**Kick-off: walking humanoid for programming classes**

Schools and training centres want a desktop walking humanoid that pupils can program, command by voice and phone, and set dancing to music. We will build 1,000 a year, as a middle-priced product.

**Targets**
- 17 servo-driven axes. It walks, kicks and stands on one leg.
- A knee bends 125°, a leg lifts 90° sideways, and an arm rises sideways to 140° from hanging.
- Height standing straight: 430 mm at most. Mass: 2.1 kg at most.
- 7.4 V supply, about 30 W in walking, 20 minutes of walking per charge.
- Pupils will block limbs. A hip, knee, ankle or shoulder must bear 2 N m without a lasting bend of more than half a degree, or stored routines drift.
- Each hand carries a 50 g prop hung on it. It need not grip.

**Use**
- Dry classrooms. It will fall over from standing, onto hard floors, many times.
- One switch cuts all drives. A low battery gives an audible warning.
- It charges without being opened, from our 8.4 V, 0.8 A plug-top charger (5.5 × 2.1 mm plug). Routines load over USB with the drives off.
- A teacher with a screwdriver can change the battery without unplugging any servo.

**Our shop**

We are a small sheet-metal firm with a hand-assembly bench. There is money for only a few dedicated tools, so each must earn its keep over the year's numbers. Assembly is by screwdriver, with no special skills.

# The design

**What one leg has to hold**

Standing on one leg loads the hip most. At the 2.1 kg limit I allow 0.45 kg for the lifted leg and 1.2 kg for torso, arms and head. With the hips 66 mm apart, the pelvis level and the lifted leg hanging, the standing hip holds (1.2 × 0.033 + 0.45 × 0.066) × 9.81 = 0.68 N m. In a deep crouch on two legs, with the weight over the ankles, each knee holds at most half the weight on the 64 mm shin: 1.05 × 9.81 × 0.064 = 0.66 N m. An arm held out level, taken as 165 g centred 60 mm out, with its 50 g prop at 175 mm, needs only (0.165 × 0.06 + 0.05 × 0.175) × 9.81 = 0.18 N m.

So I need about 0.7 N m continuously. A bought metal-gear servo of 40 × 20 × 38 mm gives that, with 2.0 N m at stall and 375°/s free. The 0.7 N m is only 3% above the hip's load on guessed masses, so the parts must be weighed and the sum redone. One type serves all 17 axes, which keeps spares and assembly simple. I choose the version with a second shaft stub opposite the output, so a bracket can be carried on both sides.

**Where the 17 axes go**

Five per leg, three per arm and one in the neck make 17. The alternative is six per leg, with a turning axis at the hip, and two per arm. A servo hung upright under the torso for that axis takes 45.5 mm from case end to horn face. The robot would grow from 389 to about 435 mm, over the limit, and the arms would lose their elbows. I keep the elbows and accept that the robot turns by sliding its soles.

**Bent sheet round the servos**

Moulded limbs would need a tool for nearly every shape, which 1,000 robots a year can't carry. Aluminium 5052-H32 sheet suits the shop, and the servo cases can act as spacers in the structure. Limbs and back cover are 1.5 mm. The torso frame and shin guards are 2 mm, so that a tapped M2 hole is one diameter deep, and the yokes are 2 mm to bear a blocked joint. The faceted chest cover is 1 mm. Every bend has an inside radius of one thickness.

**One yoke, fourteen times**

All joints but the neck use the same U-shaped yoke: 51 mm inside, 20 mm wide, 25 mm from axis to base. At shoulder pitch the servo's horn is screwed to the yoke's base, so that joint is carried on one side only. Two yokes bolted base to base make the cross at each hip and ankle. Making roll and pitch axes intersect would save height, but needs another bracket shape. The crosses cost 50 mm each per leg, and the height allows it.

At 14,000 a year the yoke should earn a progressive die. The other sheet pieces are laser cut, and bent where they need it, with no tools of their own.

The yoke's base carries the whole torque of a joint as twist, so it is flat, 2 mm thick and 20 mm wide right up to the arms. Lips along it would need round reliefs, which leave 12 mm of width beside the arms. In 1.5 mm sheet that strip would see 3 × 2,000 / (12 × 1.5²) = 222 MPa of shear at 2 N m, about twice the sheet's typical shear yield of 110 MPa. Even fully yielded, it would bear only 110 × 12 × 1.5² / 2 = 1,500 N mm, and the joint would stay bent.

The flat base sees 3 × 2,000 / (20 × 2²) = 75 MPa, and 99 MPa between the screw holes, where 15.2 mm is left. Both are below that typical yield. But H32 sheet is only guaranteed a yield of 160 MPa in tension, so 0.577 × 160 = 92 MPa in shear, and may keep some twist at the holes. Fully yielded there, it would still bear 92 × 15.2 × 2² / 2 = 2,800 N mm, so that twist should be small. When the other joint of a cross is blocked, the base bends instead: 2,000 / 53 × 21.5 = 811 N mm, which is 80 MPa at the holes and harmless. Before the die is ordered and the robot released, a whole joint with its screws must be tested at 2 N m for at most half a degree of lasting twist.

**A shin that lets the knee fold**

With the knee servo in line with the shin, the yoke's base would meet the side of the case at about 133°. A 2 mm guard, 0.5 mm off the case, would make that 127°, only 2° past the need, before any lead. I turn the knee servo forward and stand the ankle servo upright in front, so the two form an L between two flat plates. The thigh can then fold back past the case, and the knee gets 140°. One plate carries the hole patterns of both servo faces, so it fits all four places. A guard with two tapped tabs covers the front.

**Feet that don't meet**

Each sole is 120 × 70 mm, reaching 45 mm outward of the ankle and 25 mm inward. With straight legs, 16 mm stays free between the soles. The ankle servo hangs between two low tabs folded up out of the sole, with its axis only 12.5 mm above the floor.

Before a foot lifts, the hips shift 41 mm over the other one and tilt 6° toward it, then 12° as the foot rises. That brings the torso's weight closer to the standing hip. I estimate 0.64 N m there, still to be tested.

**A torso built on its servos**

Front and back plate clamp the two hip servos, whose 38 mm cases set the depth. Side plates carry the shoulder servos. The waist narrows toward the hips, so the leg yokes can swing out to 102°.

The battery lies across the waist between the hip and shoulder servos, with 4 mm free all round for foam pads. It is a two-cell pack of 68 × 30 × 26 mm and 1,500 mAh. The left of the waist is a door with a tongue behind and one screw in front. The screw lies below the corner of the chest cover, so that cover stays on.

The side walls and port flange of the back cover stand on the back plate. A fall on the back goes into the frame and not into the controller.

**Head and hands**

The neck servo sits upside down inside the head, its horn on the deck. The head is one ABS shell, moulded with three slides, with a glued polycarbonate visor. Sheet could not give this shape in one piece, so it gets one of the few tools. The claws are fixed sheet hands; a prop's cord or hook goes through the closed slots between the fingers. A gripper would need two more servos.

**Current and leads**

Seventeen servos at rated torque take 17 × 1.05 = 18 A, and 51 A if all stall. The pack gives 37 A. The controller relaxes the pose after a second above 18 A, shuts the rail above 30 A, and has a 30 A fuse behind that. The power switch turns off the transistors that feed every servo. A separate supply for the logic also runs from USB. A buzzer gives the battery alarm. Bought modules for voice, music and Bluetooth sit behind the chest cover, and a speaker in the back cover.

Each servo has its own plug and resettable fuse. On the warm board that fuse holds 1.1 A against the 1.05 A needed, which is a thin margin. The board's real temperature must be measured before release, and the fuses spread out if it is too warm. It protects lead and plug only, so the servo must be ordered with its own stall cut-off.

The wrapped leads of the legs are tied to holes in the yokes and the controller, those of the arms to the back plate. All servo leads are ordered in lengths from 150 to 500 mm, at least 30 mm more than the longest path in motion.

**Order of assembly**

The hip servos go between front and back plate, then deck with head, side plates and waist bracket follow. Whole legs are built aside and hung on. Then come controller, chest cover, battery and door, the arms, the ties and the back cover. Each idler horn gets its screw at once, with 0.5 mm of float, so the yoke slides over it.

To change the battery, take off the back cover (four screws) and unplug its speaker, pull the pack's two plugs, raise the left arm, undo the door's screw and draw the pack out by its ribbon.

**Check against the brief**

- 17 axes: met.
- Voice, phone and music: provided by the bought modules, to be tested.
- Walking, kicking and standing on one leg: to be tested. On one leg the knee may stand only 0.7 / (2.1 × 9.81) = 34 mm from the line of the weight, so deep one-leg crouches are out.
- Knee 125°: met, 140°, with the thigh brought forward.
- Leg 90° sideways: met in travel, 102°, with the arm raised out of the way. Holding it out while standing on the other leg is to be tested. With its weight 140 mm from its hip and the pelvis level, the standing hip would need (1.2 × 0.033 + 0.45 × 0.206) × 9.81 = 1.3 N m, so the torso has to lean away from the raised leg.
- Arm 140°: met, 160°.
- Height 430 mm: met, 389 mm.
- Mass 2.1 kg: estimated at 1.9 kg, to be weighed.
- 30 W and 20 minutes: 7.4 V × 1.5 Ah / 30 W gives 22 minutes. To be tested, since the diode in the charging path ends the charge slightly early. The 20 minutes need 90% of a full pack; if the charge falls short of that, a low-loss switch must replace the diode.
- 2 N m on a blocked joint: not shown. The yoke sees up to 99 MPa of shear against 92 at the lowest yield, which should leave only a small twist. But the horn screws could slip 0.14 mm at 7 mm radius, or 1.1°, so their grip must be worked out, and their holes made closer if it is too weak. A whole joint with its screws is to be tested.
- 50 g on a hand: met, at about 0.18 N m of 0.7.
- Falls: to be tested.
- One switch and the low-battery warning: both provided.
- Charging closed: provided through a socket under the back cover, to be tested. The robot must be switched off, or the charge doesn't end by itself. Pupils will forget, so plugging in the charger must switch it off; that isn't in the model yet.
- USB loading with drives off: provided.
- Battery change: met, five screws and no servo plug.
- Assembly by screwdriver: mostly, but the visor is glued and the standoffs are clinched, so a trial build has to show that no special skill is needed.
- Few tools: three, the yoke's die and the moulds for head and visor. Their payback is still to be worked out.
- Middle price: not costed.

The servos have no brake, so the robot sags when switched off. It has no tilt sensor and walks by stored poses alone.

design.py (build123d, millimetres) builds the pieces and their assembly, and ends with product, the parts list, where each made piece names the folder of its shop programs. Part 1 of 3:

FILE: design.py
"""Teaching humanoid: 17 servos in a frame of bent aluminium sheet."""
from collections import defaultdict, namedtuple
from math import acos, atan2, cos, degrees, hypot, radians, sin, sqrt, tan

from build123d import *


# Sheet and screws
T = 1.5  # sheet of the limbs and the back cover
FRAME_T = 2  # sheet of torso frame and shin guards, whose tapped holes are one diameter deep, and of the yokes
CHEST_T = 1  # sheet of the chest cover, which its facets stiffen
R, FRAME_R, CHEST_R = T, FRAME_T, CHEST_T  # inside radius of every bend
BEND, FRAME_BEND, CHEST_BEND = R + T, FRAME_R + FRAME_T, CHEST_R + CHEST_T  # what a square bend takes from each outside size
RELIEF, FRAME_RELIEF = T, FRAME_T  # notch beside a flange
M2, M2_FINE, M3, M3_FINE = 2, 2.2, 3, 3.2  # ISO 273 fine, in pieces without a coat
M2_CLEAR = 2.4  # ISO 273 medium, in sheet: the powder takes 0.12
M2_PLAY = 2.6  # ISO 273 coarse, where a bend lies between the holes that must meet
FORK_PLAY = 0.2  # on each side of what slides between two bent walls, or with two bent walls between plates
PITCH = {M2: 0.4, M3: 0.5}

# Servo: z is its axis, with the output at +z; z = 0 lies midway between the horns; the case runs toward +x
CASE_W, CASE_NEAR, CASE_FAR = 20, 10, 30
OUT_FACE, IDLE_FACE = 18, -20
CASE_HALF, CASE_MID = (OUT_FACE - IDLE_FACE) / 2, (OUT_FACE + IDLE_FACE) / 2
FORK_OUT, FORK_IN = CASE_HALF + FORK_PLAY, CASE_HALF - FORK_PLAY  # half a fork that goes over a servo, or between the plates on one
BOSS_D, BOSS_H = 13, 2.5
SPLINE_D, SPLINE_ROOT, SPLINE_TEETH, SPLINE_TOP = 5.9, 5.4, 25, 23.5  # 25T hobby servo spline
JOURNAL_D, JOURNAL_END = 6, 10
STUB_D, STUB_END = 5, -24  # the idler horn runs on it
IDLER_SEAT, IDLER_FLOAT = STUB_END + 0.3, 0.5  # pushed home by its float, the idler horn lets the yoke slide on with 0.5 of play
HORN_D, HORN_FACE, HORN_SEAT, HORN_T, IDLER_T, HUB_D = 20, 25.5, 24.7, 4, 3, 9
HORN_PCD = 14
LEAD_EXIT = (-13, 0, -11)
CASE_SEAMS = (9, -15)
GEAR_PIN_AT, GEAR_PIN_D, CASE_SCREW_D = (16, 0), 3, 3.8  # the ring over a gear pin, and the counterbores of the case screws
LABEL_SEAT, LABEL_AT, LABEL_DEPTH = (34, 20), (10, -3), 0.15  # shallow field in each long side
CASE_HOLE_DEPTH = 5
RATED_TORQUE, STALL_TORQUE, FREE_SPEED = 0.7, 2.0, 375  # N m and degrees a second at 7.4 V


def pairs(*points):
    return [(x, side * y) for x, y in points for side in (-1, 1)]


OUT_HOLES = pairs((20, 7)) + [(27, 0)]
NEAR_HOLES = pairs((7, 7.5))
IDLE_HOLES = pairs((13.5, 7.5), (28, 7.5))
CASE_SCREWS = pairs((-7.5, 7.5), (27.5, 7.5))
HORN_HOLES = [(HORN_PCD / 2 * cos(radians(a)), HORN_PCD / 2 * sin(radians(a))) for a in range(0, 360, 90)]
BASE_HOLES = [(HORN_PCD / 2 * cos(radians(a)), HORN_PCD / 2 * sin(radians(a))) for a in range(45, 360, 90)]
BOSS_HOLE, HUB_HOLE, CENTRE_HOLE = 14, 10, 8

# Yoke
YOKE_W, YOKE_H = 20, 25
YOKE_HALF = HORN_FACE + FRAME_T
TIE_AT, TIE_PITCH, TIE_HOLE = 17, 12, 2.5

# Limbs
LINK = 61.5  # upper arm and thigh, axis to axis
SIDE_IN = CASE_W / 2 + 0.5  # inner face of a wall beside a servo
HOLDER_END = LINK - YOKE_H
HOLDER_SLOTS = [((9.5, 0.5), 30), ((14.3, -4.3), 15)]  # middle, length
HOLDER_SLOT_W = 3.2
ANKLE_U, ANKLE_V = 25, -59  # ankle axis from the knee, along and across the knee servo
SHIN, SHIN_SLANT = hypot(ANKLE_U, ANKLE_V), degrees(atan2(ANKLE_U, -ANKLE_V))
SHIN_SETBACK = 4.5  # the shin plate ends so far from each axis
GUARD_IN = ANKLE_U + SIDE_IN
GUARD_SCREWS = [(32.5, 0), (32.5, -20.5)]
GUARD_TAB, GUARD_TAB_END = (3.5, -24), 27.5
GUARD_SIDE_END, GUARD_TIP, GUARD_HORNS, GUARD_NOTCH = -43, -54, 8, 17
CHEVRON_W, CHEVRON_TOP, CHEVRON_DROP, CHEVRON_H, CHEVRON_PITCH = 12.7, -22, 11, 3.2, 9.3
SOLE_L, SOLE_OUT, SOLE_IN, SOLE_Z = 120, 45, 25, -12.5
RIM_H, RIM_L, RIM_HOLES, SOLE_CLIP, SOLE_TAB_TOP = 8, 98, 70, 12, -4.5
CLAW_TOP, CLAW_NOTCH, CLAW_WRIST, CLAW_KNUCKLE = 10.5, 39.5, 84, 95.5
CLAW_EYE, CLAW_EYE_D = 65.5, 12.5
FINGER_ROOT, FINGER_PITCH, FINGER_GAP = 80, 12, 3.2
FINGER_BENDS = [(35, 10), (60, 11)]  # angle to the forearm, length

# Torso: z from the hip roll axes, y from the middle of the frame
HIP_X, SHOULDER_X, SHOULDER_Z = 33, 84, 74
TORSO_HALF = SHOULDER_X - YOKE_H - HORN_FACE + OUT_FACE + FRAME_T
FLANK = TORSO_HALF - FRAME_T  # inner face of a side plate
WAIST_LOW, WAIST_HIGH = (HIP_X + CASE_NEAR, 22), (TORSO_HALF, 43)
WAIST_SLANT = degrees(atan2(WAIST_HIGH[1] - WAIST_LOW[1], WAIST_HIGH[0] - WAIST_LOW[0]))
WAIST_L, WAIST_TAB, WAIST_HOLES = 14, 9, [(3, 6), (11, 6)]  # along the slanted edge, and in from it
# The battery door closes the left of the waist: its tongue sits in a slot of the back plate, and its one screw lies below the corner of the chest cover
DOOR_SCREW, DOOR_TOE, DOOR_TONGUE, DOOR_GAP = (-7, 0.5), 3, 8, 2  # the toe's rim round the screw; the tongue's width; the gap from its shoulders to the plate
DOOR_SLOT, DOOR_WEB, DOOR_SWING = (8.6, 3), 3, 18
DECK_Z, FRAME_TOP, SIDE_BOTTOM = 92, 90.3, 44
DECK_TAB_W, DECK_TAB_END = 17, 81.5
DECK_SCREW_Z = 86.8  # just below the bend of the deck's tab
SIDE_FRONT, SIDE_SCREW_Y, FLANGE_SCREWS_Z, EAR_SCREW_Z = -23.5, 13, (52.5, 67), 84.5
LOOP_HALF, LOOP_TOP, LOOP_CLIP, LOOP_SLOT, LOOP_Z = 16, 104.5, 5, (20.5, 8.5), 96.3
VENT_AT, VENT = (19, 85.5), (30, 2.4)  # slots beside the deck screw
# Cable ways, as width and depth: a window in the front plate that passes the plugs, and notches in back plate and back cover that take the leads sideways
WAY_SIZES, WAY_CORNER = {"Window": (24, 8), "Long": (24, 8), "Short": (6, 6), "Side": (5, 13.5), "Neck": (14, 9)}, 2
WINDOW_Z, TOP_WAY_X, HIP_WAY_X = 76, 22, 36.5
TOP_WAY_Z, SIDE_WAY_Z, IDLER_ROOM = FRAME_TOP - WAY_SIZES["Long"][1] / 2, SIDE_BOTTOM - WAY_SIZES["Side"][0] / 2, HORN_D / 2 + 0.5
TRIM_T = 0.6  # the edging in them
CHEST_Y, CHEST_FLAT, CHEST_BOTTOM, CHEST_CHIN, CHEST_CORNER = -44, 41.5, 11, 34, 24
COLLAR_HALF, COLLAR_DEPTH = 32, 6
WING_X, WING_END, WING_SCREWS = TORSO_HALF + FORK_PLAY, -15.5, [(-20.5, 52.5), (-20.5, 82.5)]
# The walls of the back cover stand on two ledges of the back plate, which lie on the rear edges of the side plates, and are screwed to lugs of these
LEDGE_Z, LEDGE_END, LUG_END, COVER_SCREWS = 79, WING_X + T + 0.5, 39, [(35, 51), (35, 74.5)]
EMBLEM = [(0, 52.3), (5, 60.5), (9.8, 57.6), (18.5, 66.8), (19.3, 66.2), (10.3, 51.6), (7.4, 54.4), (2, 48.9), (6.2, 41.7), (5.4, 41.1), (0, 46.4)]

# Electrics, all of them
BATTERY, BATTERY_Z, BATTERY_CORNER = (68, 30, 26), 27, 2.5  # 4 clear of servos and plates all round, and narrower than the opening of the battery door
PAD, PAD_CORNER, PAD_X = (12, 16, 5), 2, 22  # foam faced with slick PET film; the pack squeezes it by 20 %
STOP_T, STOP_Y, STOP_SQUEEZE = 8, 5, 0.5  # foam wedges at the ends of the pack, on waist bracket and battery door
RIBBON_W, RIBBON_T, RIBBON_TAIL = 10, 0.3, 16
BOARD_T, BOARD_HALF, BOARD_BOTTOM, BOARD_TOP, BOARD_CORNER = 1.6, 38, 14.5, 83, 2
BOARD_HOLES = [(side * 22.5, z) for z in (27, 71) for side in (-1, 1)]
STANDOFF_D, STANDOFF_L, MODULE_POST_L, COVER_ROOM = 4.2, 10, 5, 20
BOARD_Y = CASE_HALF + STANDOFF_L
COVER_RIM, COVER_Y = CASE_HALF + FRAME_T, BOARD_Y + BOARD_T + COVER_ROOM
COVER_BOTTOM, COVER_CHIN, PORT_FLANGE = 12, 44, 21
ROOF_GAP, CORNER_RELIEF = 0.5, 1  # the roof of the back cover lies level with the deck, so far from back plate and side walls
ROOF_EDGE = COVER_RIM + ROOF_GAP
ARM_TIE_X, ARM_TIE_Z, ARM_WAY = 44, 64, (19, 13)  # where the leads of an arm are tied to the back plate; their way between side plate and back cover
LEG_TIE_X, LEG_TIE_Z = 29, 17.5  # where the leads of a leg are tied to the controller
LEG_TIE_HOLES = [(side * LEG_TIE_X + way * TIE_PITCH / 2, LEG_TIE_Z) for side in (-1, 1) for way in (-1, 1)]
CLIP, CLIP_X = (9, 10, 6.6), 21  # holds the lead of a shoulder roll servo on the back of its holder
ANKLE_CLIP = (16, -8)  # the same clip holds the lead of an ankle pitch servo on the rear side of its case
Series = namedtuple("Series", "name pitch depth height mated amps")  # mated: the height of a header with its plug
XH, PH = Series("XH", 2.5, 5.8, 7, 9.8, 3), Series("PH", 2, 4.5, 6, 8, 2)  # JST XH and JST PH
LIMB_SOCKETS = ["ankle roll", "ankle pitch", "knee", "hip pitch", "hip roll", "elbow", "shoulder roll", "shoulder pitch"]
SOCKET_X, SOCKET_Z, SOCKET_STEP, TOP_ROW = 32, 30, 7, 79
SIDES = {"right": -1, "left": 1}
SERVO_SOCKETS = {f"{name} {joint}": (-s * SOCKET_X, SOCKET_Z + k * SOCKET_STEP) for name, s in SIDES.items() for k, joint in enumerate(LIMB_SOCKETS)}
SERVO_SOCKETS |= {"neck": (6, TOP_ROW)}
PINS = {"Servo": 3, "Eye": 2, "Module": 4, "Music": 6, "Speaker": 2, "Balance": 5}
SERIES = dict.fromkeys(PINS, XH) | {"Eye": PH}  # plugs that are alike have the same pin-out
SOCKETS = {name: ("Servo", p) for name, p in SERVO_SOCKETS.items()} | {"eyes": ("Eye", (-6, TOP_ROW)), "voice": ("Module", (19, TOP_ROW)), "radio": ("Module", (-19, TOP_ROW)),
           "music": ("Music", (8, 71.5)), "speaker": ("Speaker", (-12, 71.5)), "balance": ("Balance", (-18.4, 36))}
USB_X, SWITCH_X, JACK_X, XT60_AT, FUSE_AT = -13.3, 0, 12.5, (-2, 30), (10, 37.4)
SWITCH_Z, JACK_Z, XT60_PITCH, FUSE_PITCH = BOARD_BOTTOM + 6, BOARD_BOTTOM + 13.7, 7.2, (9.92, 3.4)
XT60_MOUTH, XT60_GRIP, XT60_H = 16.4, 8, 8.2  # from its pins; what stands out of the plug; height
MODULE_X = 29
MODULES = {"voice": ((-MODULE_X, 65), (28, 24)), "music": ((-24, 40), (28, 18)), "radio": ((MODULE_X, 70), (24, 13))}  # place on the front plate, size
SPEAKER_D, SPEAKER_Z = 28, 53
SWITCH_BODY, SWITCH_FRONT, SWITCH_TRAVEL = (12.7, 6.6, 6.9), SWITCH_Z - 4.6, 4
LEVER_W, LEVER_L, LEVER_RISE = 3.5, 9, 3.6  # the lever stands 5 out of the cover, for a fingertip
PLUG_GRIP = 0.04
PLUG_Y = BOARD_Y + BOARD_T + XH.mated

# Cables
CORE_D, SENSE_D, POWER_D, WRAP_D = 1.3, 1, 3, 8  # a core of a servo lead (22 AWG), of the leads of balance plug and eyes (26 AWG) and of the battery lead (14 AWG); the spiral wrap
WRAP_PITCH, WRAP_GAP = 9, 0.9
PLUG_TURN = 4.5  # radius in which a lead leaves its plug
LOOM_Y = PLUG_Y + PLUG_TURN
ARM_LOOPS = {"right": [(9, 34, -3), (9, 34.5, 13), (0, 45, 25), (-8, 67, 11), (-2, 66, -17), (8, 44, -39)],  # on the upper arm, behind the shoulder yoke
             "left": [(1, 34, -6), (4, 36, 8), (2, 53, 19), (-2, 74, -1), (-4, 69, -29), (-8, 44, -43)]}
# From each loop a branch hangs in a bow beside the back cover. It is 120 long, and its ends are at most 100 apart, with the arm swung right back
ARM_BOWS = {"right": [(25, 81, -6), (23, 65, -19)], "left": [(-9, 85, -25), (-14, 77, -39)]}  # on the shoulder

# Head: z from the deck, y from the neck axis
HEAD_PLAN = [(7.2, -23), (15.5, -15.8), (15.5, 26.6), (11.3, 33)]
HEAD_BOTTOM, HEAD_TOP, HEAD_WALL, HEAD_DRAFT = 5, 53, 1.8, 0.6
FACE_WALL = 2.7  # the three facets of the face, which hold the visor and end in the chin
CROWN_D, CROWN_H = 21, 6
HEAD_POST_D, HEAD_FILLET = 4.2, 0.6
CHIN = [(-16.5, HEAD_BOTTOM), (-23, 14.5)]
NAPE = [(20, HEAD_BOTTOM), (33, 24.5)]
EAR_AT, EAR_RINGS = (-0.5, 36.3), [(10.8, 1.1), (6.2, 1.8)]  # radius, height
VISOR, VISOR_LOW = [(12.8, 33.2), (16, 41), (16, 43), (13.2, 45.8)], 31  # one side of the window, and the middle of the arc that is its lower edge
VISOR_CURVE, VISOR_Y, VISOR_T = (14.8, 11.3), -11, 1.5  # the visor is one elliptical curve behind the facets: its half axes, its centre, its wall
VISOR_BACK, VISOR_PLAY = -13.8, 0.2
MOUTH, MOUTH_W, MOUTH_PITCH, MOUTH_DEPTH = [(0, 28.3), (7, 25.7), (14, 29.4)], 1.3, 3.75, 0.6
EYE_X, EYE_Z, EYE_Y = 6.5, 39, -18
EYE_BOARD, EYE_PINS, EYE_PIN_D, EYE_PADS = (17, 10, 1), [(-3, 2), (3, 2)], 1.2, (4.5, -3.3)
EYE_HOLE, EYE_CORNER = EYE_PIN_D + 0.3, 1

SPLAY = 3.3
POSE = {"right": {"shoulder pitch": -22.5, "shoulder roll": 18, "elbow": -29, "hip pitch": 21},
        "left": {"shoulder pitch": 12, "shoulder roll": 18.5, "elbow": -22.5, "hip pitch": -22.5}}
LEG_DROP = LINK * cos(radians(POSE["left"]["hip pitch"])) + SHIN
for pose in POSE.values():
    lean = degrees(acos(min((LEG_DROP - LINK * cos(radians(pose["hip pitch"]))) / SHIN, 1)))
    pose |= {"hip roll": SPLAY, "knee": lean - pose["hip pitch"], "ankle pitch": -lean, "ankle roll": -SPLAY}
HIP_Z = (4 * YOKE_H + LEG_DROP) * cos(radians(SPLAY)) - SOLE_Z
# Gait: before a foot lifts, the hips shift over the other one and tilt toward it, which keeps its hip roll servo under the rated torque
FOOT_X = HIP_X + (4 * YOKE_H + LEG_DROP) * sin(radians(SPLAY))
SWAY, TILT, STEP_HIGH, LEG_REACH = 41, 12, 25, LINK + SHIN - 3
STRIDE = LINK * (sin(radians(POSE["right"]["hip pitch"])) - sin(radians(POSE["left"]["hip pitch"]))) - SHIN * sin(radians(POSE["right"]["ankle pitch"]))
# From the straight stance: the whole 180 degrees of a servo, or at hip roll and ankle roll all that the brackets allow
RANGES = {"shoulder pitch": (-90, 90), "shoulder roll": (-20, 160), "elbow": (-90, 90), "hip roll": (-28, 102),
          "hip pitch": (-90, 90), "knee": (-40, 140), "ankle pitch": (-90, 90), "ankle roll": (-73, 33)}

UP = (Align.CENTER, Align.CENTER, Align.MIN)
DOWN = (Align.CENTER, Align.CENTER, Align.MAX)
CUT = Mode.SUBTRACT


def outline(*corners, mode=Mode.ADD):
    """Draws a polygon in the open sketch; a corner with a third number is rounded to that radius."""
    face = Face(Wire.make_polygon([c[:2] for c in corners]))
    for x, y, radius in (c for c in corners if len(c) == 3):
        face = face.fillet_2d(radius, [face.vertices().sort_by_distance((x, y, 0))[0]])
    add(face if face.normal_at().Z > 0 else -face, mode=mode)


def mirrored(*half):
    """The corners of an outline that is symmetric about x = 0, from those of its right half."""
    return [*half, *[(-c[0], *c[1:]) for c in reversed(half) if c[0]]]


def holes(d, points):
    with Locations(*points):
        Circle(d / 2, mode=CUT)


def bores(d, depth, points):
    """Blind holes that rise along z from the points."""
    with Locations(*points):
        Cylinder(d / 2, depth, align=UP, mode=CUT)


def bend(start, end, a, b, t=T):
    """Adds the bend whose axis runs from start to end, between two walls of thickness t whose outsides face a and b."""
    start, end, a, b = (Vector(v) for v in (start, end, a, b))
    strip = Face(Wire.make_polygon([start + a * t, end + a * t, end + a * 2 * t, start + a * 2 * t]))
    revolve(strip, Axis(start, a.cross(b)), a.get_angle(b))


def across(y):
    """The plane at y on which a sketch has the coordinates x and z; it is extruded toward -y."""
    return Plane.XZ.offset(-y)


# ---------------------------------------------------------------- limbs


def make_yoke():
    """The U that every joint turns in: pivot along z, base toward +x. The base takes the torque as twist, so no relief narrows it."""
    root, span = YOKE_H - FRAME_BEND, YOKE_HALF - FRAME_BEND  # an inside radius of one thickness is the tightest that this sheet bears
    with BuildPart() as yoke:
        with BuildSketch(Plane.YZ.offset(YOKE_H - FRAME_T)):
            Rectangle(YOKE_W, 2 * span)
            Circle(CENTRE_HOLE / 2, mode=CUT)
            holes(M2_CLEAR, BASE_HOLES)
        extrude(amount=FRAME_T)
        for s in (-1, 1):
            bend((root, -YOKE_W / 2, s * span), (root, YOKE_W / 2, s * span), (1, 0, 0), (0, 0, s), FRAME_T)
            with BuildSketch(Plane.XY.offset(s * HORN_FACE)):
                Rectangle(root, YOKE_W, align=(Align.MIN, Align.CENTER))
                Circle(YOKE_W / 2)
                Circle(CENTRE_HOLE / 2, mode=CUT)
                holes(M2_CLEAR, HORN_HOLES)
                holes(TIE_HOLE, pairs((TIE_AT, TIE_PITCH / 2)))
            extrude(amount=s * FRAME_T)
    return yoke.part


def make_servo_holder():
    """Thigh and upper arm: a back on the servo's idler face, two slotted cheeks, and a foot in two halves."""
    flat, low, high, end, near = SIDE_IN - R, IDLE_FACE + R, OUT_FACE + 1, HOLDER_END - BEND, 0.5 - CASE_NEAR
    with BuildPart() as holder:
        with BuildSketch(Plane.XY.offset(IDLE_FACE - T)):
            outline((near, -flat), (end - RELIEF, -flat), (end - RELIEF, flat), (near, flat))
            Circle(HUB_HOLE / 2, mode=CUT)
            holes(M2_CLEAR, IDLE_HOLES)
        extrude(amount=T)
        for s in (-1, 1):
            bend((near, s * flat, low), (end - RELIEF, s * flat, low), (0, 0, -1), (0, s, 0))
            with BuildSketch(across(s * (SIDE_IN + T))):
                outline((near, low), (near, -10.5, 1.5), (20, high, 2), (end, high), (end, low))
                for middle, length in HOLDER_SLOTS:
                    with Locations(middle):
                        SlotCenterToCenter(length, HOLDER_SLOT_W, rotation=45, mode=CUT)
            extrude(amount=s * T)
            bend((end, s * flat, low), (end, s * flat, high), (0, s, 0), (1, 0, 0))
            with BuildSketch(Plane.YZ.offset(HOLDER_END - T)):
                outline((s * flat, low), (s * 0.3, low, 1), (s * 0.3, high, 1), (s * flat, high))
                holes(M2_PLAY, [p for p in BASE_HOLES if p[0] * s > 0])
            extrude(amount=T)
    return holder.part


def on_ankle(points):
    """Points of the ankle servo, in the coordinates of the knee servo."""
    return [(ANKLE_U - y, ANKLE_V + x) for x, y in points]


def make_shin_plate():
    """An L that joins knee and ankle servo; it has the holes of both servo faces, so that one plate does for all four."""
    half, pattern = SIDE_IN - 0.4, OUT_HOLES + NEAR_HOLES + IDLE_HOLES
    front, back, bottom = ANKLE_U + half, ANKLE_U - half, ANKLE_V + SHIN_SETBACK
    with BuildPart() as plate:
        with BuildSketch():
            outline((SHIN_SETBACK, half, 1), (front, half, 2), (front, bottom, 1), (back, bottom, 1), (back, -half, 1), (SHIN_SETBACK, -half, 1))
            holes(BOSS_HOLE, [(0, 0), (ANKLE_U, ANKLE_V)])
            holes(M2_CLEAR, pattern + on_ankle(pattern))
            holes(M2_PLAY, GUARD_SCREWS)
        extrude(amount=T)
    return plate.part


def make_shin_guard():
    """Covers the front of both shin servos; two tapped tabs go between the shin plates."""
    half, flat, knee, root = CASE_HALF + T, FORK_IN - FRAME_BEND, SIDE_IN - FRAME_R, GUARD_IN - FRAME_R
    top, bottom = GUARD_TAB
    above, below, servo_end = top + FRAME_RELIEF, bottom - FRAME_RELIEF, CASE_FAR + 0.4
    with BuildPart() as guard:
        with BuildSketch(Plane(origin=(GUARD_IN + FRAME_T, 0, 0), x_dir=(0, 0, 1), z_dir=(-1, 0, 0))):
            outline(*mirrored((0, GUARD_TIP, 1.5), (half, GUARD_SIDE_END, 1), (half, below), (flat, below), (flat, above), (half, above), (half, knee)))
            for k in range(2):
                v = CHEVRON_TOP - k * CHEVRON_PITCH
                outline(*mirrored((0, v - CHEVRON_DROP), (CHEVRON_W, v), (CHEVRON_W, v - CHEVRON_H), (0, v - CHEVRON_DROP - CHEVRON_H)), mode=CUT)
        extrude(amount=FRAME_T)
        bend((root, knee, -half), (root, knee, half), (1, 0, 0), (0, 1, 0), FRAME_T)
        with BuildSketch(Plane(origin=(0, SIDE_IN, 0), x_dir=(0, 0, 1), z_dir=(0, 1, 0))):
            outline(*mirrored((0, GUARD_NOTCH, 1), (half, GUARD_HORNS - 0.5, 1), (half, root)))
        extrude(amount=FRAME_T)
        for s in (-1, 1):
            bend((root, bottom, s * flat), (root, top, s * flat), (1, 0, 0), (0, 0, s), FRAME_T)
            with BuildSketch(Plane.XY.offset(s * FORK_IN)):
                outline((root, top), (servo_end, top, 1), (servo_end, -SIDE_IN, 0.5), (GUARD_TAB_END, -SIDE_IN, 1), (GUARD_TAB_END, bottom, 1), (root, bottom))
                holes(M2, GUARD_SCREWS)
            extrude(amount=-s * FRAME_T)
    return guard.part


def make_sole():
    """x runs outward; the two tabs that carry the servo are folded up out of its middle."""
    outer, inner, root, axis_z = SOLE_OUT - BEND, BEND - SOLE_IN, FORK_OUT + BEND, SOLE_Z + BEND
    near, far = -CASE_NEAR - 0.5, CASE_FAR + 1
    tab_holes = [p for p in OUT_HOLES + NEAR_HOLES + IDLE_HOLES + CASE_SCREWS[:2] if p[1] < 0]
    with BuildPart() as sole:
        with BuildSketch(Plane.XY.offset(SOLE_Z)):
            end = [(outer, RIM_L / 2 + 1), (SOLE_OUT - SOLE_CLIP, SOLE_L / 2, 3), (SOLE_CLIP - SOLE_IN, SOLE_L / 2, 3), (inner, RIM_L / 2 + 1)]
            outline(*end, *[(c[0], -c[1], *c[2:]) for c in reversed(end)])
            outline((near - RELIEF, -root), (far + RELIEF, -root), (far + RELIEF, root), (near - RELIEF, root), mode=CUT)
        extrude(amount=T)
        for s, x in ((1, outer), (-1, inner)):
            bend((x, -RIM_L / 2, axis_z), (x, RIM_L / 2, axis_z), (0, 0, -1), (s, 0, 0))
            with BuildSketch(Plane.YZ.offset(x + s * R)):
                outline(*mirrored((RIM_L / 2, axis_z), (RIM_L / 2, SOLE_Z + RIM_H, 2)))
                holes(1.5, mirrored((RIM_HOLES / 2, SOLE_Z + 5)))
            extrude(amount=s * T)
        for s in (-1, 1):
            bend((near, s * root, axis_z), (far, s * root, axis_z), (0, 0, -1), (0, -s, 0))
            with BuildSketch(across(s * FORK_OUT)):
                outline((near, axis_z), (far, axis_z), (far, SOLE_TAB_TOP, 1.5), (near, SOLE_TAB_TOP, 1.5))
                Circle(BOSS_HOLE / 2, mode=CUT)
                holes(M2_PLAY, tab_holes)
            extrude(amount=-s * T)
    return sole.part


def make_right_claw():
    """Forearm and hand: a channel round the elbow servo, a thumb in front and four fingers curled inward."""
    flat, half, root = FORK_OUT - R, CASE_HALF + T - 1, R - SIDE_IN
    slots = [k * FINGER_PITCH for k in (-1, 0, 1)]
    edges = [-half, *[z + s * FINGER_GAP / 2 for z in slots for s in (-1, 1)], half]
    flange = [(CLAW_TOP, root), (CLAW_TOP, CASE_W / 2, 2), (39, CASE_W / 2, 8)]
    thumb = [(63, -7, 9), (89, 12, 4.8), (95.5, 4, 4.8), (82, -6, 0.8), (CLAW_WRIST, root)]
    with BuildPart() as claw:
        with BuildSketch(Plane(origin=(0, -SIDE_IN - T, CASE_MID), x_dir=(0, 0, 1), z_dir=(0, 1, 0))):
            outline(*mirrored((0, CLAW_NOTCH, 0.8), (flat - 1, CLAW_TOP), (flat, CLAW_TOP), (flat, CLAW_WRIST + RELIEF), (half, CLAW_WRIST + RELIEF + 2), (half, CLAW_KNUCKLE)))
            outline(*mirrored((0, 49), (13.5, 27.5), (13.5, 31.5), (0, 53.5)), mode=CUT)
            holes(CLAW_EYE_D, [(0, CLAW_EYE)])
            with Locations(*[(z, FINGER_ROOT) for z in slots]):
                Rectangle(FINGER_GAP, 2 * FINGER_PITCH, align=(Align.CENTER, Align.MIN), mode=CUT)
        extrude(amount=T)
        for s, face, end in ((1, CASE_MID + FORK_OUT, thumb), (-1, CASE_MID - FORK_OUT, [(60, -4, 9), (CLAW_WRIST, -4, 2), (CLAW_WRIST, root)])):
            bend((CLAW_TOP, root, face - s * R), (CLAW_WRIST, root, face - s * R), (0, -1, 0), (0, 0, s))
            with BuildSketch(Plane.XY.offset(face)):
                outline(*flange, *end)
                holes(M2_PLAY, OUT_HOLES + IDLE_HOLES)
            extrude(amount=s * T)
        axis, before = Vector(CLAW_KNUCKLE, root, CASE_MID), Vector(0, -1, 0)
        for angle, length in FINGER_BENDS:
            along, outside = Vector(cos(radians(angle)), sin(radians(angle))), Vector(sin(radians(angle)), -cos(radians(angle)))
            for z0, z1 in zip(edges[::2], edges[1::2]):
                bend(axis + (0, 0, z0), axis + (0, 0, z1), before, outside)
            tip = (angle, length) == FINGER_BENDS[-1]
            with BuildSketch(Plane(origin=axis + outside * BEND, x_dir=(0, 0, 1), z_dir=-outside)):
                outline(*mirrored((half, 0), (half, length, 1.5) if tip else (half, length)))
                with Locations(*[(z, 0) for z in slots]):
                    Rectangle(FINGER_GAP, length - 3 * tip, align=(Align.CENTER, Align.MIN), mode=CUT)  # a bar joins the finger tips
            extrude(amount=T)
            axis, before = axis + along * length, outside
    return claw.part


def make_left_claw():
    with BuildPart() as claw:
        add(make_right_claw())
        mirror(about=Plane.XZ, mode=Mode.REPLACE)
    return claw.part


# ---------------------------------------------------------------- torso


def on_hips(points):
    """Points of both hip servos, on the front or back plate."""
    return [(s * (HIP_X - x), y) for s in (-1, 1) for x, y in points]


def on_waist(points, way=1):
    """Points along the slanted edge of the waist and in from it, on the front or back plate; way = -1 gives the edge at the plate's -x."""
    c, n = cos(radians(WAIST_SLANT)), sin(radians(WAIST_SLANT))
    return [(way * (WAIST_LOW[0] + u * c - v * n), WAIST_LOW[1] + u * n + v * c, *radius) for u, v, *radius in points]


def module_holes(name):
    (x, z), (length, _) = MODULES[name]
    return [(x + s * (length / 2 - 3), z) for s in (-1, 1)]


FLANGE_SCREWS = [p for z in FLANGE_SCREWS_Z for p in mirrored((SIDE_SCREW_Y, z))]
EAR_SCREWS = mirrored((SIDE_SCREW_Y, EAR_SCREW_Z))
WAYS = {"front": [("Window", Pos(0, WINDOW_Z))],
        "back": [*[("Long", Pos(s * TOP_WAY_X, FRAME_TOP)) for s in (-1, 1)], *[("Short", Pos(s * HIP_WAY_X, IDLER_ROOM) * Rot(0, 0, 180)) for s in (-1, 1)],
                 ("Side", Pos(FRAME_BEND - FLANK, SIDE_WAY_Z) * Rot(0, 0, 90))],
        "cover": [("Neck", Pos(0, ROOF_EDGE) * Rot(0, 0, 180))]}


def cable_way(kind, grow=0, beyond=0, mode=Mode.ADD):
    """Draws the window about the origin, or a notch that opens toward +y there."""
    (width, depth), corner = WAY_SIZES[kind], WAY_CORNER + grow
    if kind == "Window":
        RectangleRounded(width + 2 * grow, depth + 2 * grow, corner, mode=mode)
    else:
        outline(*mirrored((width / 2 + grow, beyond), (width / 2 + grow, -depth - grow, corner)), mode=mode)


def cable_ways(plate):
    for kind, place in WAYS[plate]:
        with BuildSketch(mode=Mode.PRIVATE) as way:
            cable_way(kind, beyond=10)
        add(way.sketch.moved(place), mode=CUT)


def frame_plate(pelvis, shoulder, right):
    """Draws what front and back plate share, with the corners of their lower edge and of their shoulder; right: the way of x toward the robot's right."""
    root, tongue, relief = FLANK - FRAME_BEND, DECK_TAB_W / 2, SIDE_BOTTOM - FRAME_RELIEF
    slant_end = WAIST_LOW[0] + (relief - WAIST_LOW[1]) / tan(radians(WAIST_SLANT))
    outline(*mirrored(*pelvis, (*WAIST_LOW, 3), (slant_end, relief, 1), (root, relief), *shoulder, (tongue, FRAME_TOP), (tongue, DECK_Z - 0.5, 1)))
    holes(M2_PLAY, on_waist(WAIST_HOLES, right) + [(0, DECK_SCREW_Z)])


def frame_flanges(top):
    """Adds the two tapped flanges that take the side plates; the shoulder servos pass between those of front and back."""
    root, end = FLANK - FRAME_BEND, SIDE_IN - CASE_HALF
    for s in (-1, 1):
        bend((s * root, SIDE_BOTTOM, -FRAME_R), (s * root, top, -FRAME_R), (0, 0, 1), (s, 0, 0), FRAME_T)
        with BuildSketch(Plane.YZ.offset(s * FLANK)) as flange:
            outline((SIDE_BOTTOM, -FRAME_R), (SIDE_BOTTOM, end, 1.5), (top, end, 1.5), (top, -FRAME_R))
            holes(M2, [(z, SIDE_SCREW_Y - CASE_HALF) for z in FLANGE_SCREWS_Z])
        extrude(flange.sketch, amount=FRAME_T, dir=(-s, 0, 0))


def make_front_plate():
    with BuildPart() as plate:
        with BuildSketch():
            frame_plate([(WAIST_LOW[0], -SIDE_IN, 2)], [(FLANK - FRAME_BEND, FRAME_TOP, 1)], right=-1)
            holes(M2_PLAY, on_waist([DOOR_SCREW]))
            holes(BOSS_HOLE, on_hips([(0, 0)]))
            holes(M2_CLEAR, on_hips(OUT_HOLES + NEAR_HOLES + CASE_SCREWS))
            holes(M2, [p for name in MODULES for p in module_holes(name)])
            with Locations(*mirrored(VENT_AT)):
                SlotOverall(*VENT, mode=CUT)
            cable_ways("front")
        extrude(amount=FRAME_T)
        frame_flanges(DECK_TAB_END - 0.5)
    return plate.part


def make_back_plate():
    """Its lower corners pass the idler horns; its upper ones are the ledges for the back cover. An eye at the left of the waist takes the tongue of the battery door."""
    low, high, eye = (WAIST_L - DOOR_SLOT[0]) / 2, (WAIST_L + DOOR_SLOT[0]) / 2, -FORK_PLAY - DOOR_WEB
    with BuildPart() as plate:
        with BuildSketch():
            frame_plate([(HIP_X - IDLER_ROOM, -SIDE_IN, 1), (HIP_X - IDLER_ROOM, IDLER_ROOM, IDLER_ROOM), (WAIST_LOW[0], IDLER_ROOM, 2)],
                        [(FLANK - FRAME_BEND, LEDGE_Z, 1), (LEDGE_END, LEDGE_Z, 0.5), (LEDGE_END, FRAME_TOP, 1)], right=1)
            outline(*on_waist([(low - DOOR_WEB, DOOR_WEB), (low - DOOR_WEB, eye, 2), (high + DOOR_WEB, eye, 2), (high + DOOR_WEB, DOOR_WEB)], -1))
            outline(*on_waist([(low, -FORK_PLAY), (high, -FORK_PLAY), (high, DOOR_SLOT[1] - FORK_PLAY), (low, DOOR_SLOT[1] - FORK_PLAY)], -1), mode=CUT)
            holes(M2_CLEAR, on_hips(IDLE_HOLES))
            holes(STANDOFF_D, BOARD_HOLES)
            holes(TIE_HOLE, mirrored(*[(ARM_TIE_X, ARM_TIE_Z + s * TIE_PITCH / 2) for s in (-1, 1)]))
            cable_ways("back")
            with Locations((0, 47)):
                RectangleRounded(30, 60, 5, mode=CUT)  # lets the air through
        extrude(amount=FRAME_T)
        frame_flanges(LEDGE_Z - FRAME_RELIEF)
    return plate.part


def make_side_plate():
    """Carries a shoulder servo and ends in the loop over the shoulder; x runs backward, where two tapped lugs reach into the back cover."""
    on_servo = lambda points: [(y, SHOULDER_Z - x) for x, y in points]
    loop = mirrored((LOOP_HALF, FRAME_TOP), (LOOP_HALF, LOOP_TOP - LOOP_CLIP, 2), (LOOP_HALF - LOOP_CLIP + 0.5, LOOP_TOP, 2))
    below, above, step = ARM_TIE_Z - ARM_WAY[1] / 2, ARM_TIE_Z + ARM_WAY[1] / 2, LEDGE_Z - 0.5
    lugs = [(LUG_END, SIDE_BOTTOM, 2), (LUG_END, below, 2), (COVER_RIM, below, 4), (COVER_RIM, above, 4), (LUG_END, above, 2), (LUG_END, step, 2)]
    with BuildPart() as plate:
        with BuildSketch():
            outline((SIDE_FRONT, SIDE_BOTTOM, 1.5), *lugs, (CASE_HALF, step, 0.5), (CASE_HALF, FRAME_TOP, 1), *loop, (SIDE_FRONT, FRAME_TOP, 1.5))
            with Locations((0, LOOP_Z)):
                RectangleRounded(*LOOP_SLOT, 3.5, mode=CUT)
            holes(BOSS_HOLE, [(0, SHOULDER_Z)])
            holes(M2_CLEAR, on_servo(OUT_HOLES + CASE_SCREWS[2:] + [(20, 0)]))  # the servo is screwed by the same three as at the hip
            holes(M2_PLAY, FLANGE_SCREWS + EAR_SCREWS)
            holes(M2, WING_SCREWS + COVER_SCREWS)
        extrude(amount=FRAME_T)
    return plate.part


def make_waist_bracket():
    """Spaces front and back plate at the right slant of the waist, and stops the battery; its outside lies on z = 0."""
    flat = FORK_IN - FRAME_BEND
    with BuildPart() as bracket:
        with BuildSketch():
            Rectangle(WAIST_L, 2 * flat, align=(Align.MIN, Align.CENTER))
        extrude(amount=FRAME_T)
        for s in (-1, 1):
            bend((0, s * flat, FRAME_BEND), (WAIST_L, s * flat, FRAME_BEND), (0, 0, -1), (0, s, 0), FRAME_T)
            with BuildSketch(across(s * FORK_IN)):
                outline((0, FRAME_BEND), (WAIST_L, FRAME_BEND), (WAIST_L, WAIST_TAB, 1.5), (0, WAIST_TAB, 1.5))
                holes(M2, WAIST_HOLES)
            extrude(amount=s * FRAME_T)
    return bracket.part


def make_battery_door():
    """Lies as the waist bracket does, with a tongue behind and a tapped toe in front."""
    flat, shoulder, tip, (u, v) = FORK_IN - FRAME_BEND, CASE_HALF - DOOR_GAP, COVER_RIM + 1, DOOR_SCREW
    low, high = (WAIST_L - DOOR_TONGUE) / 2, (WAIST_L + DOOR_TONGUE) / 2
    toe = [(u / 2, WAIST_TAB, 2), (u - DOOR_TOE, v + DOOR_TOE, 2), (u - DOOR_TOE, v - DOOR_TOE, 2.5), (u + DOOR_TOE, v - DOOR_TOE, 2.5), (-FRAME_RELIEF, FRAME_BEND, 1)]
    with BuildPart() as door:
        with BuildSketch():
            outline((0, -flat), (WAIST_L, -flat), (WAIST_L, shoulder, 1), (high, shoulder, 0.5), (high, tip, 1), (low, tip, 1), (low, shoulder, 0.5), (0, shoulder, 1))
        extrude(amount=FRAME_T)
        bend((0, -flat, FRAME_BEND), (WAIST_L, -flat, FRAME_BEND), (0, 0, -1), (0, -1, 0), FRAME_T)
        with BuildSketch(across(-FORK_IN)):
            outline((WAIST_L, FRAME_BEND), (WAIST_L, WAIST_TAB, 1.5), *toe)
            holes(M2, [DOOR_SCREW])
        extrude(amount=-FRAME_T)
    return door.part


def make_deck():
    """Closes the torso and carries the neck horn; two tapped tabs take front and back plate, four ears the side plates."""
    root, level, tab = FLANK - FRAME_BEND, DECK_Z - FRAME_BEND, DECK_TAB_W / 2
    edge, flat = CASE_HALF - 0.4, FORK_IN - FRAME_BEND
    with BuildPart() as deck:
        with BuildSketch(Plane.XY.offset(DECK_Z - FRAME_T)):
            Rectangle(2 * root, 2 * edge)
            with Locations(*pairs((0, FORK_IN))):
                Rectangle(DECK_TAB_W + 2 * FRAME_RELIEF, 2 * FRAME_BEND, mode=CUT)
            Circle(CENTRE_HOLE / 2, mode=CUT)
            holes(M2_CLEAR, HORN_HOLES)
        extrude(amount=FRAME_T)
        for s in (-1, 1):
            bend((-tab, s * flat, level), (tab, s * flat, level), (0, 0, 1), (0, s, 0), FRAME_T)
            with BuildSketch(across(s * FORK_IN)):
                outline(*mirrored((tab, level), (tab, DECK_TAB_END, 1.5)))
                holes(M2, [(0, DECK_SCREW_Z)])
            extrude(amount=s * FRAME_T)
            for y, z in EAR_SCREWS:
                near, far = (v * y / SIDE_SCREW_Y for v in (SIDE_IN, edge))
                bend((s * root, near, level), (s * root, far, level), (0, 0, 1), (s, 0, 0), FRAME_T)
                with BuildSketch(Plane.YZ.offset(s * FLANK)):
                    outline((near, level), (near, DECK_TAB_END, 1.5), (far, DECK_TAB_END, 1.5), (far, level))
                    holes(M2, [(y, z)])
                extrude(amount=-s * FRAME_T)
    return deck.part


def make_chest_cover():
    """A flat breast with the lightning cut-out, two facets at 45 degrees, and wings that lie on the side plates."""
    setback = CHEST_BEND * tan(radians(22.5))
    depth = WING_X + CHEST_T - CHEST_FLAT
    flat, facet = CHEST_FLAT - setback, depth * 2 ** 0.5 - 2 * setback
    with BuildPart() as cover:
        with BuildSketch(across(CHEST_Y + CHEST_T)):
            outline(*mirrored((CHEST_CHIN, CHEST_BOTTOM, 2), (flat, CHEST_CORNER), (flat, DECK_Z), (COLLAR_HALF, DECK_Z), (0, DECK_Z - COLLAR_DEPTH)))
            outline(*mirrored(*EMBLEM), mode=CUT)
        extrude(amount=CHEST_T)
        for s in (-1, 1):
            outside, along = Vector(s, -1, 0).normalized(), Vector(s, 1, 0).normalized()
            first = Vector(s * flat, CHEST_Y + CHEST_BEND, 0)
            second = first + along * facet
            bend(first + (0, 0, CHEST_CORNER), first + (0, 0, DECK_Z), (0, -1, 0), outside, CHEST_T)
            with BuildSketch(Plane(origin=first + outside * CHEST_R, x_dir=along, z_dir=outside * s)):
                outline((0, CHEST_CORNER), (facet, SIDE_BOTTOM), (facet, DECK_Z), (0, DECK_Z))
            extrude(amount=s * CHEST_T)
            bend(second + (0, 0, SIDE_BOTTOM), second + (0, 0, DECK_Z), outside, (s, 0, 0), CHEST_T)
            with BuildSketch(Plane.YZ.offset(s * WING_X)):
                outline((second.Y, SIDE_BOTTOM), (WING_END, SIDE_BOTTOM, 1.5), (WING_END, DECK_Z, 1.5), (second.Y, DECK_Z))
                holes(M2_PLAY, WING_SCREWS)
            extrude(amount=s * CHEST_T)
    return cover.part

def make_back_cover():
    """Over the controller, which it doesn't touch: side walls and port flange stand on the back plate, and take a fall into the frame.
    A roof, a speaker grille, notches for the cables of arms and head, and three ports; the port of the switch is open, so the cover comes straight off."""
    root, level, sill = WING_X - R, COVER_Y - R, COVER_BOTTOM + BEND
    high, low = Vector(root, level, SIDE_BOTTOM), Vector(COVER_CHIN - BEND, level, COVER_BOTTOM + 1)
    slant, face_y = (high - low).normalized(), BOARD_Y + BOARD_T
    eaves, ridge, corner = DECK_Z - BEND, root - CORNER_RELIEF, DECK_Z - BEND - CORNER_RELIEF
    with BuildPart() as cover:
        with BuildSketch(across(COVER_Y + T)):
            outline(*mirrored((PORT_FLANGE + RELIEF, sill), (PORT_FLANGE + RELIEF, low.Z, 1), (low.X, low.Z), (root, high.Z), (root, corner), (ridge, corner), (ridge, eaves)))
            with Locations((0, SPEAKER_Z)):
                Circle(1.5, mode=CUT)
                for radius, count in ((5, 6), (10, 12)):
                    with PolarLocations(radius, count):
                        Circle(1.5, mode=CUT)
        extrude(amount=T)
        for s in (-1, 1):
            bend((s * root, level, SIDE_BOTTOM + 1), (s * root, level, corner), (0, 1, 0), (s, 0, 0))
            with BuildSketch(Plane.YZ.offset(s * (root + R))):
                outline((level, SIDE_BOTTOM + 1), (COVER_RIM, SIDE_BOTTOM + 1, 1.5), (COVER_RIM, DECK_Z, 0.5), (level, DECK_Z, 0.5))
                with Locations((COVER_RIM, ARM_TIE_Z)):
                    SlotOverall(2 * ARM_WAY[0], ARM_WAY[1], mode=CUT)
                holes(M2_PLAY, COVER_SCREWS)
            extrude(amount=s * T)
            start, along = Vector(s * low.X, level, low.Z), Vector(s * slant.X, 0, slant.Z)
            outside, length = Vector(s * slant.Z, 0, -slant.X), (high - low).length - 1
            bend(start, start + along * length, (0, 1, 0), outside)
            with BuildSketch(Plane(origin=start + outside * R, x_dir=along, z_dir=outside * s)):
                outline((0, 0), (length, 0), (length, level - BOARD_Y + 2, 1.5), (0, level - BOARD_Y + 2, 1.5))
            extrude(amount=s * T)
        bend((-ridge, level, eaves), (ridge, level, eaves), (0, 1, 0), (0, 0, 1))
        with BuildSketch(Plane.XY.offset(DECK_Z - T)):
            outline(*mirrored((WING_X - ROOF_GAP, level, 0.5), (WING_X - ROOF_GAP, ROOF_EDGE, 0.5)))
            cable_ways("cover")
        extrude(amount=T)
        bend((-PORT_FLANGE, level, sill), (PORT_FLANGE, level, sill), (0, 1, 0), (0, 0, -1))
        with BuildSketch(Plane.XY.offset(COVER_BOTTOM)):
            outline(*mirrored((PORT_FLANGE, level), (PORT_FLANGE, COVER_RIM, 1)))
            for x, rise, size in ((USB_X, 2, (12, 9)), (JACK_X, 6.5, (11, 11))):
                with Locations((-x, face_y + rise)):
                    RectangleRounded(*size, 1, mode=CUT)
            with Locations((-SWITCH_X, face_y + LEVER_RISE + LEVER_W / 2 + 1)):
                RectangleRounded(LEVER_W + SWITCH_TRAVEL + 2, COVER_ROOM, 1, align=(Align.CENTER, Align.MAX), mode=CUT)
        extrude(amount=T)
    return cover.part


def make_battery_pad():
    with BuildPart() as pad:
        with BuildSketch():
            RectangleRounded(*PAD[:2], PAD_CORNER)
        extrude(amount=PAD[2])
    return pad.part


def stop_outline():
    """The wedge between the inside of the battery door and the end of the pack."""
    low, high = on_waist([(0, FRAME_T), (WAIST_L, FRAME_T)])
    face = BATTERY[0] / 2 - STOP_SQUEEZE
    return [(*low, 1), (*high, 1), (face, high[1], 1), (face, low[1], 1)]


def make_battery_stop():
    with BuildPart() as stop:
        with BuildSketch():
            outline(*stop_outline())
        extrude(amount=STOP_T)
    return stop.part


def make_controller():
    with BuildPart() as board:
        with BuildSketch():
            outline(*mirrored((BOARD_HALF, BOARD_BOTTOM, BOARD_CORNER), (BOARD_HALF, BOARD_TOP, BOARD_CORNER)))
            holes(M3_FINE, BOARD_HOLES)
            holes(TIE_HOLE, LEG_TIE_HOLES)
            holes(2.7, [(XT60_AT[0] + s * XT60_PITCH / 2, XT60_AT[1]) for s in (-1, 1)])
            holes(1.8, [(FUSE_AT[0] + x, FUSE_AT[1] - z) for x in (0, FUSE_PITCH[0]) for z in (0, FUSE_PITCH[1])])
            holes(1.6, [(JACK_X, JACK_Z), (JACK_X, JACK_Z - 6), (JACK_X + 4.7, JACK_Z - 3)])
            holes(1.2, [(SWITCH_X + s * 6, SWITCH_Z + z) for s in (-1, 1) for z in (1.75, -4.25)])
        extrude(amount=BOARD_T)
    return board.part


# ---------------------------------------------------------------- head


def head_block(inset):
    """The faceted body of the head, so far inside its skin."""
    with BuildPart() as block:
        with BuildSketch(Plane.XY.offset(HEAD_BOTTOM)):
            outline(*mirrored(*HEAD_PLAN))
            if inset:
                offset(amount=-inset, kind=Kind.INTERSECTION)
        extrude(amount=HEAD_TOP - HEAD_BOTTOM - inset, taper=HEAD_DRAFT)
        fillet(block.edges().group_by(Axis.Z)[-1], max(2 - inset, 0.6))
    return block.part


def head_room():
    """What the core forms: the room for the servo, less the four screw posts."""
    seat, ceiling, r = HORN_FACE - IDLE_FACE, HEAD_TOP - HEAD_WALL, HEAD_POST_D / 2
    with BuildPart() as post:
        with BuildSketch(Plane.XZ):
            outline((0, seat), (r, seat), (r + 0.1, ceiling, HEAD_FILLET), (r + 1, ceiling), (r + 1, HEAD_TOP), (0, HEAD_TOP))
        revolve(axis=Axis.Z)
    with BuildSketch() as behind_face:
        front, cheek = (Vector(p) for p in HEAD_PLAN[:2])
        outline(*mirrored(HEAD_PLAN[0], tuple(front + (cheek - front) * 10)[:2]))
        offset(amount=-FACE_WALL, kind=Kind.INTERSECTION)
    with BuildPart() as room:
        with BuildSketch(Plane.XY.offset(HEAD_BOTTOM)) as plan:
            outline(*mirrored(*HEAD_PLAN))
            offset(amount=-HEAD_WALL, kind=Kind.INTERSECTION)
            add(behind_face.sketch, mode=Mode.INTERSECT)
            fillet(plan.vertices(), 2 * HEAD_FILLET)
        extrude(amount=ceiling - HEAD_BOTTOM, taper=HEAD_DRAFT)
        with BuildSketch(Plane.XY.offset(ceiling)):
            Circle(CROWN_D / 2 - HEAD_WALL)
        extrude(amount=CROWN_H, taper=1)
        fillet(room.edges().filter_by_position(Axis.Z, ceiling - 0.1, ceiling + CROWN_H + 0.1).filter_by(lambda edge: edge.bounding_box().size.Z < 0.1), HEAD_FILLET)
        with Locations(*[(y, x) for x, y in IDLE_HOLES]):
            add(post.part, mode=CUT)
        with BuildSketch(Plane.XY.offset(seat)):  # ribs from the rear posts to the wall
            with Locations(*[(y, x + r) for x, y in IDLE_HOLES[2:]]):
                Rectangle(2.6, HEAD_POST_D)
        extrude(amount=HEAD_TOP - seat, taper=-1, mode=CUT)
    return room.part


def head_window(play=0):
    """The opening for the visor, less its play."""
    with BuildPart() as window:
        with BuildSketch(across(VISOR_BACK)):
            with BuildLine():
                rim = Polyline(*mirrored(*VISOR))
                ThreePointArc(rim @ 1, (0, VISOR_LOW), rim @ 0)
            make_face()
            if play:
                offset(amount=-play, kind=Kind.INTERSECTION)
        extrude(amount=12, dir=(0, -1, 0))
    return window.part


def head_underside():
    """All that lies below the rim, which rises under chin and nape."""
    with BuildPart() as below:
        with BuildSketch(Plane.YZ):
            outline((-60, -30), (-60, CHIN[1][1]), *CHIN[::-1], *NAPE, (70, NAPE[1][1]), (70, -30))
        extrude(amount=50, both=True)
    return below.part


def make_head_shell():
    side = HEAD_PLAN[1][0] - (EAR_AT[1] - HEAD_BOTTOM) * tan(radians(HEAD_DRAFT))
    with BuildPart() as mouth:
        with BuildSketch(across(0)):
            for k in range(3):
                top = [(x, z - k * MOUTH_PITCH) for x, z in MOUTH]
                outline(*mirrored(*top, *[(x, z - MOUTH_W) for x, z in reversed(top)]))
        extrude(amount=30)
        add(head_block(MOUTH_DEPTH), mode=CUT)
    with BuildPart() as head:
        add(head_block(0))
        with BuildSketch(Plane.XY.offset(HEAD_TOP)):
            Circle(CROWN_D / 2)
        extrude(amount=CROWN_H, taper=1)
        fillet(head.edges().group_by(Axis.Z)[-1], 1)
        fillet(head.faces().filter_by(Plane.XY).sort_by(Axis.Z)[-2].inner_wires()[0].edges(), HEAD_FILLET)
        for s in (-1, 1):
            with BuildSketch(Plane.YZ.offset(s * (side - 0.5))):
                outline((-10.5, 11.5, 1), (16, 11.5, 3), (22, 20, 3), (22, 45.7, 1.5), (13.8, 45.7, 1), (13.8, 22, 12), (-10.5, 22, 1))  # raised jaw plate
            extrude(amount=s * 1.3)
            for radius, height in EAR_RINGS:
                with Locations(Plane(origin=(s * (side - 0.5), *EAR_AT), z_dir=(s, 0, 0))):
                    Cone(radius + 0.5, radius - height, height + 0.5, align=UP)
        for tool in (head_room(), head_underside(), head_window(), mouth.part):
            add(tool, mode=CUT)
        with BuildSketch(Plane.XY.offset(HORN_FACE - IDLE_FACE)):
            with Locations(*[(y, x) for x, y in IDLE_HOLES]):
                Circle(M2_FINE / 2)
        extrude(amount=10, taper=-0.75, mode=CUT)
    return head.part


def visor_curve(inset):
    """All that lies behind the face of the visor, so far inside it."""
    with BuildPart() as curve:
        with BuildSketch(Plane.XY.offset(HEAD_BOTTOM)):
            with Locations((0, VISOR_Y)):
                Ellipse(*(half - inset for half in VISOR_CURVE))
        extrude(amount=HEAD_TOP - HEAD_BOTTOM)
    return curve.part


def make_visor():
    with BuildPart() as visor:
        add(visor_curve(0))
        add(visor_curve(VISOR_T), mode=CUT)
        add(head_window(VISOR_PLAY), mode=Mode.INTERSECT)
        pins = [(x, EYE_Z + z) for x, z in EYE_PINS]
        with BuildSketch(across(EYE_Y)):  # posts and pins for the eye board
            with Locations(*pins):
                Circle(1.1)
        extrude(amount=3, taper=-1)
        with BuildSketch(across(EYE_Y)):
            with Locations(*pins):
                Circle(EYE_PIN_D / 2)
        extrude(amount=-EYE_BOARD[2] - 0.3)
    return visor.part


def make_eye_board():
    with BuildPart() as board:
        with BuildSketch():
            RectangleRounded(*EYE_BOARD[:2], EYE_CORNER)
            holes(EYE_HOLE, EYE_PINS)
        extrude(amount=EYE_BOARD[2])
    return board.part


# ---------------------------------------------------------------- bought parts


def spline(play=0):
    """Draws the section of the output spline."""
    step = 180 / SPLINE_TEETH
    radii = [(SPLINE_D if k % 2 else SPLINE_ROOT) / 2 + play for k in range(2 * SPLINE_TEETH)]
    outline(*[(r * cos(radians(k * step)), r * sin(radians(k * step))) for k, r in enumerate(radii)])


def make_servo_case():
    middle = (CASE_FAR - CASE_NEAR) / 2
    with BuildPart() as case:
        with BuildSketch(Plane.XY.offset(IDLE_FACE)):
            with Locations((middle, 0)):
                RectangleRounded(CASE_NEAR + CASE_FAR, CASE_W, 1.5)
        extrude(amount=OUT_FACE - IDLE_FACE)
        chamfer(case.edges().group_by(Axis.Z)[0] + case.edges().group_by(Axis.Z)[-1], 0.8)
        with BuildSketch(*[Plane.XY.offset(z) for z in CASE_SEAMS]):  # the seams of the three case sections
            with Locations((middle, 0)):
                Rectangle(CASE_NEAR + CASE_FAR + 1, CASE_W + 1)
                RectangleRounded(CASE_NEAR + CASE_FAR - 0.5, CASE_W - 0.5, 1.25, mode=CUT)
        extrude(amount=0.3, mode=CUT)
        with Locations((0, 0, OUT_FACE)):
            Cylinder(BOSS_D / 2, BOSS_H, align=UP)
        with Locations((0, 0, IDLE_FACE)):
            Cylinder(STUB_D / 2, IDLE_FACE - STUB_END, align=DOWN)
        with BuildSketch(Plane(origin=(-CASE_NEAR, 0, LEAD_EXIT[2]), x_dir=(0, 1, 0), z_dir=(-1, 0, 0))):  # the lead's grommet
            Rectangle(7, 4.5)
        extrude(amount=-CASE_NEAR - LEAD_EXIT[0], taper=12)
        bores(JOURNAL_D + 0.06, 12, [(0, 0, JOURNAL_END)])
        bores(M3, 7.5, [(0, 0, STUB_END)])
        bores(M2, CASE_HOLE_DEPTH, [(*p, OUT_FACE - CASE_HOLE_DEPTH) for p in OUT_HOLES + NEAR_HOLES] + [(*p, IDLE_FACE) for p in IDLE_HOLES])
        bores(CASE_SCREW_D, 1.2, [(*p, OUT_FACE - 1.2) for p in CASE_SCREWS])
        with Locations(*[(*p, OUT_FACE - 1.2) for p in CASE_SCREWS]):
            Cone(1.6, 1.3, 0.9, align=UP)  # heads of the case screws
        with BuildSketch(Plane.XY.offset(OUT_FACE)):
            with Locations(*CASE_SCREWS):
                Rectangle(1.8, 0.45)
                Rectangle(0.45, 1.8)
        extrude(amount=-0.9, mode=CUT)
        with BuildSketch(Plane.XY.offset(OUT_FACE)):
            with Locations(GEAR_PIN_AT):
                Circle(GEAR_PIN_D / 2)
                Circle(GEAR_PIN_D / 2 - 0.5, mode=CUT)
        extrude(amount=-0.3, mode=CUT)
        for s in (-1, 1):
            with BuildSketch(across(s * CASE_W / 2)):
                with Locations(LABEL_AT):
                    Rectangle(*LABEL_SEAT)
            extrude(amount=s * LABEL_DEPTH, mode=CUT)
    return case.part


def make_servo_output():
    with BuildPart() as output:
        with Locations((0, 0, JOURNAL_END)):
            Cylinder(JOURNAL_D / 2, OUT_FACE + BOSS_H - JOURNAL_END, align=UP)
        with BuildSketch(Plane.XY.offset(OUT_FACE + BOSS_H)):
            spline()
        extrude(amount=SPLINE_TOP - OUT_FACE - BOSS_H)
        bores(M3, 6.5, [(0, 0, SPLINE_TOP - 6.5)])
    return output.part


def make_drive_horn():
    hub = OUT_FACE + BOSS_H + 0.3
    with BuildPart() as horn:
        with BuildSketch(Plane.XY.offset(HORN_FACE - HORN_T)):
            Circle(HORN_D / 2)
            holes(M2, HORN_HOLES)
        extrude(amount=HORN_T)
        chamfer(horn.edges().filter_by(GeomType.CIRCLE).group_by(SortBy.RADIUS)[-1], 0.4)
        with Locations((0, 0, hub)):
            Cylinder(HUB_D / 2, 1, align=UP)
        with BuildSketch(Plane.XY.offset(hub)):
            spline(0.02)
        extrude(amount=SPLINE_TOP - hub, mode=CUT)
        bores(M3_FINE, 2, [(0, 0, SPLINE_TOP)])
        bores(6.2, 1, [(0, 0, HORN_SEAT)])
    return horn.part


def make_idler_horn():
    with BuildPart() as horn:
        with BuildSketch(Plane.XY.offset(-HORN_FACE)):
            Circle(HORN_D / 2)
            holes(M2, HORN_HOLES)
        extrude(amount=IDLER_T)
        chamfer(horn.edges().filter_by(GeomType.CIRCLE).group_by(SortBy.RADIUS)[-1], 0.4)
        with Locations((0, 0, -HORN_FACE)):
            Cylinder(HUB_D / 2, HORN_FACE + IDLE_FACE - IDLER_FLOAT, align=UP)
        bores(STUB_D + 0.1, 6, [(0, 0, -HORN_FACE)])
        bores(6.4, HORN_FACE + IDLER_SEAT, [(0, 0, -HORN_FACE)])
    return horn.part


def make_screw(d, length, wafer=False):
    """Pan head with a cross recess: M2 to JIS B 1111, M3 to ISO 7045. The wafer head lies below the face of the idler horn."""
    head, height = (6, 1) if wafer else {M2: (3.5, 1.3), M3: (5.6, 2.4)}[d]
    with BuildPart() as screw:
        with BuildSketch(Plane.XZ):
            with BuildLine():
                Polyline((0.3 * head, height), (0, height), (0, -length), (0.38 * d, -length), (d / 2, 0.12 * d - length), (d / 2, 0), (head / 2, 0), (head / 2, 0.4 * height))
                RadiusArc((head / 2, 0.4 * height), (0.3 * head, height), -0.3 * head)
            make_face()
        revolve(axis=Axis.Z)
        with BuildSketch(Plane.XY.offset(height)):
            Rectangle(0.52 * head, 0.13 * head)
            Rectangle(0.13 * head, 0.52 * head)
        extrude(amount=-0.6 * height, mode=CUT)
    return screw.part


def make_nut():
    """ISO 4032 M2."""
    with BuildPart() as nut:
        with BuildSketch():
            RegularPolygon(2, 6, major_radius=False)
            Circle(M2 / 2, mode=CUT)
        extrude(amount=1.6)
    return nut.part


def make_standoff():
    """Self-clinching, flush on the far side of the sheet."""
    with BuildPart() as standoff:
        Cylinder(STANDOFF_D / 2, STANDOFF_L, align=UP)
        bores(M3, STANDOFF_L, [(0, 0, 0)])
    return standoff.part
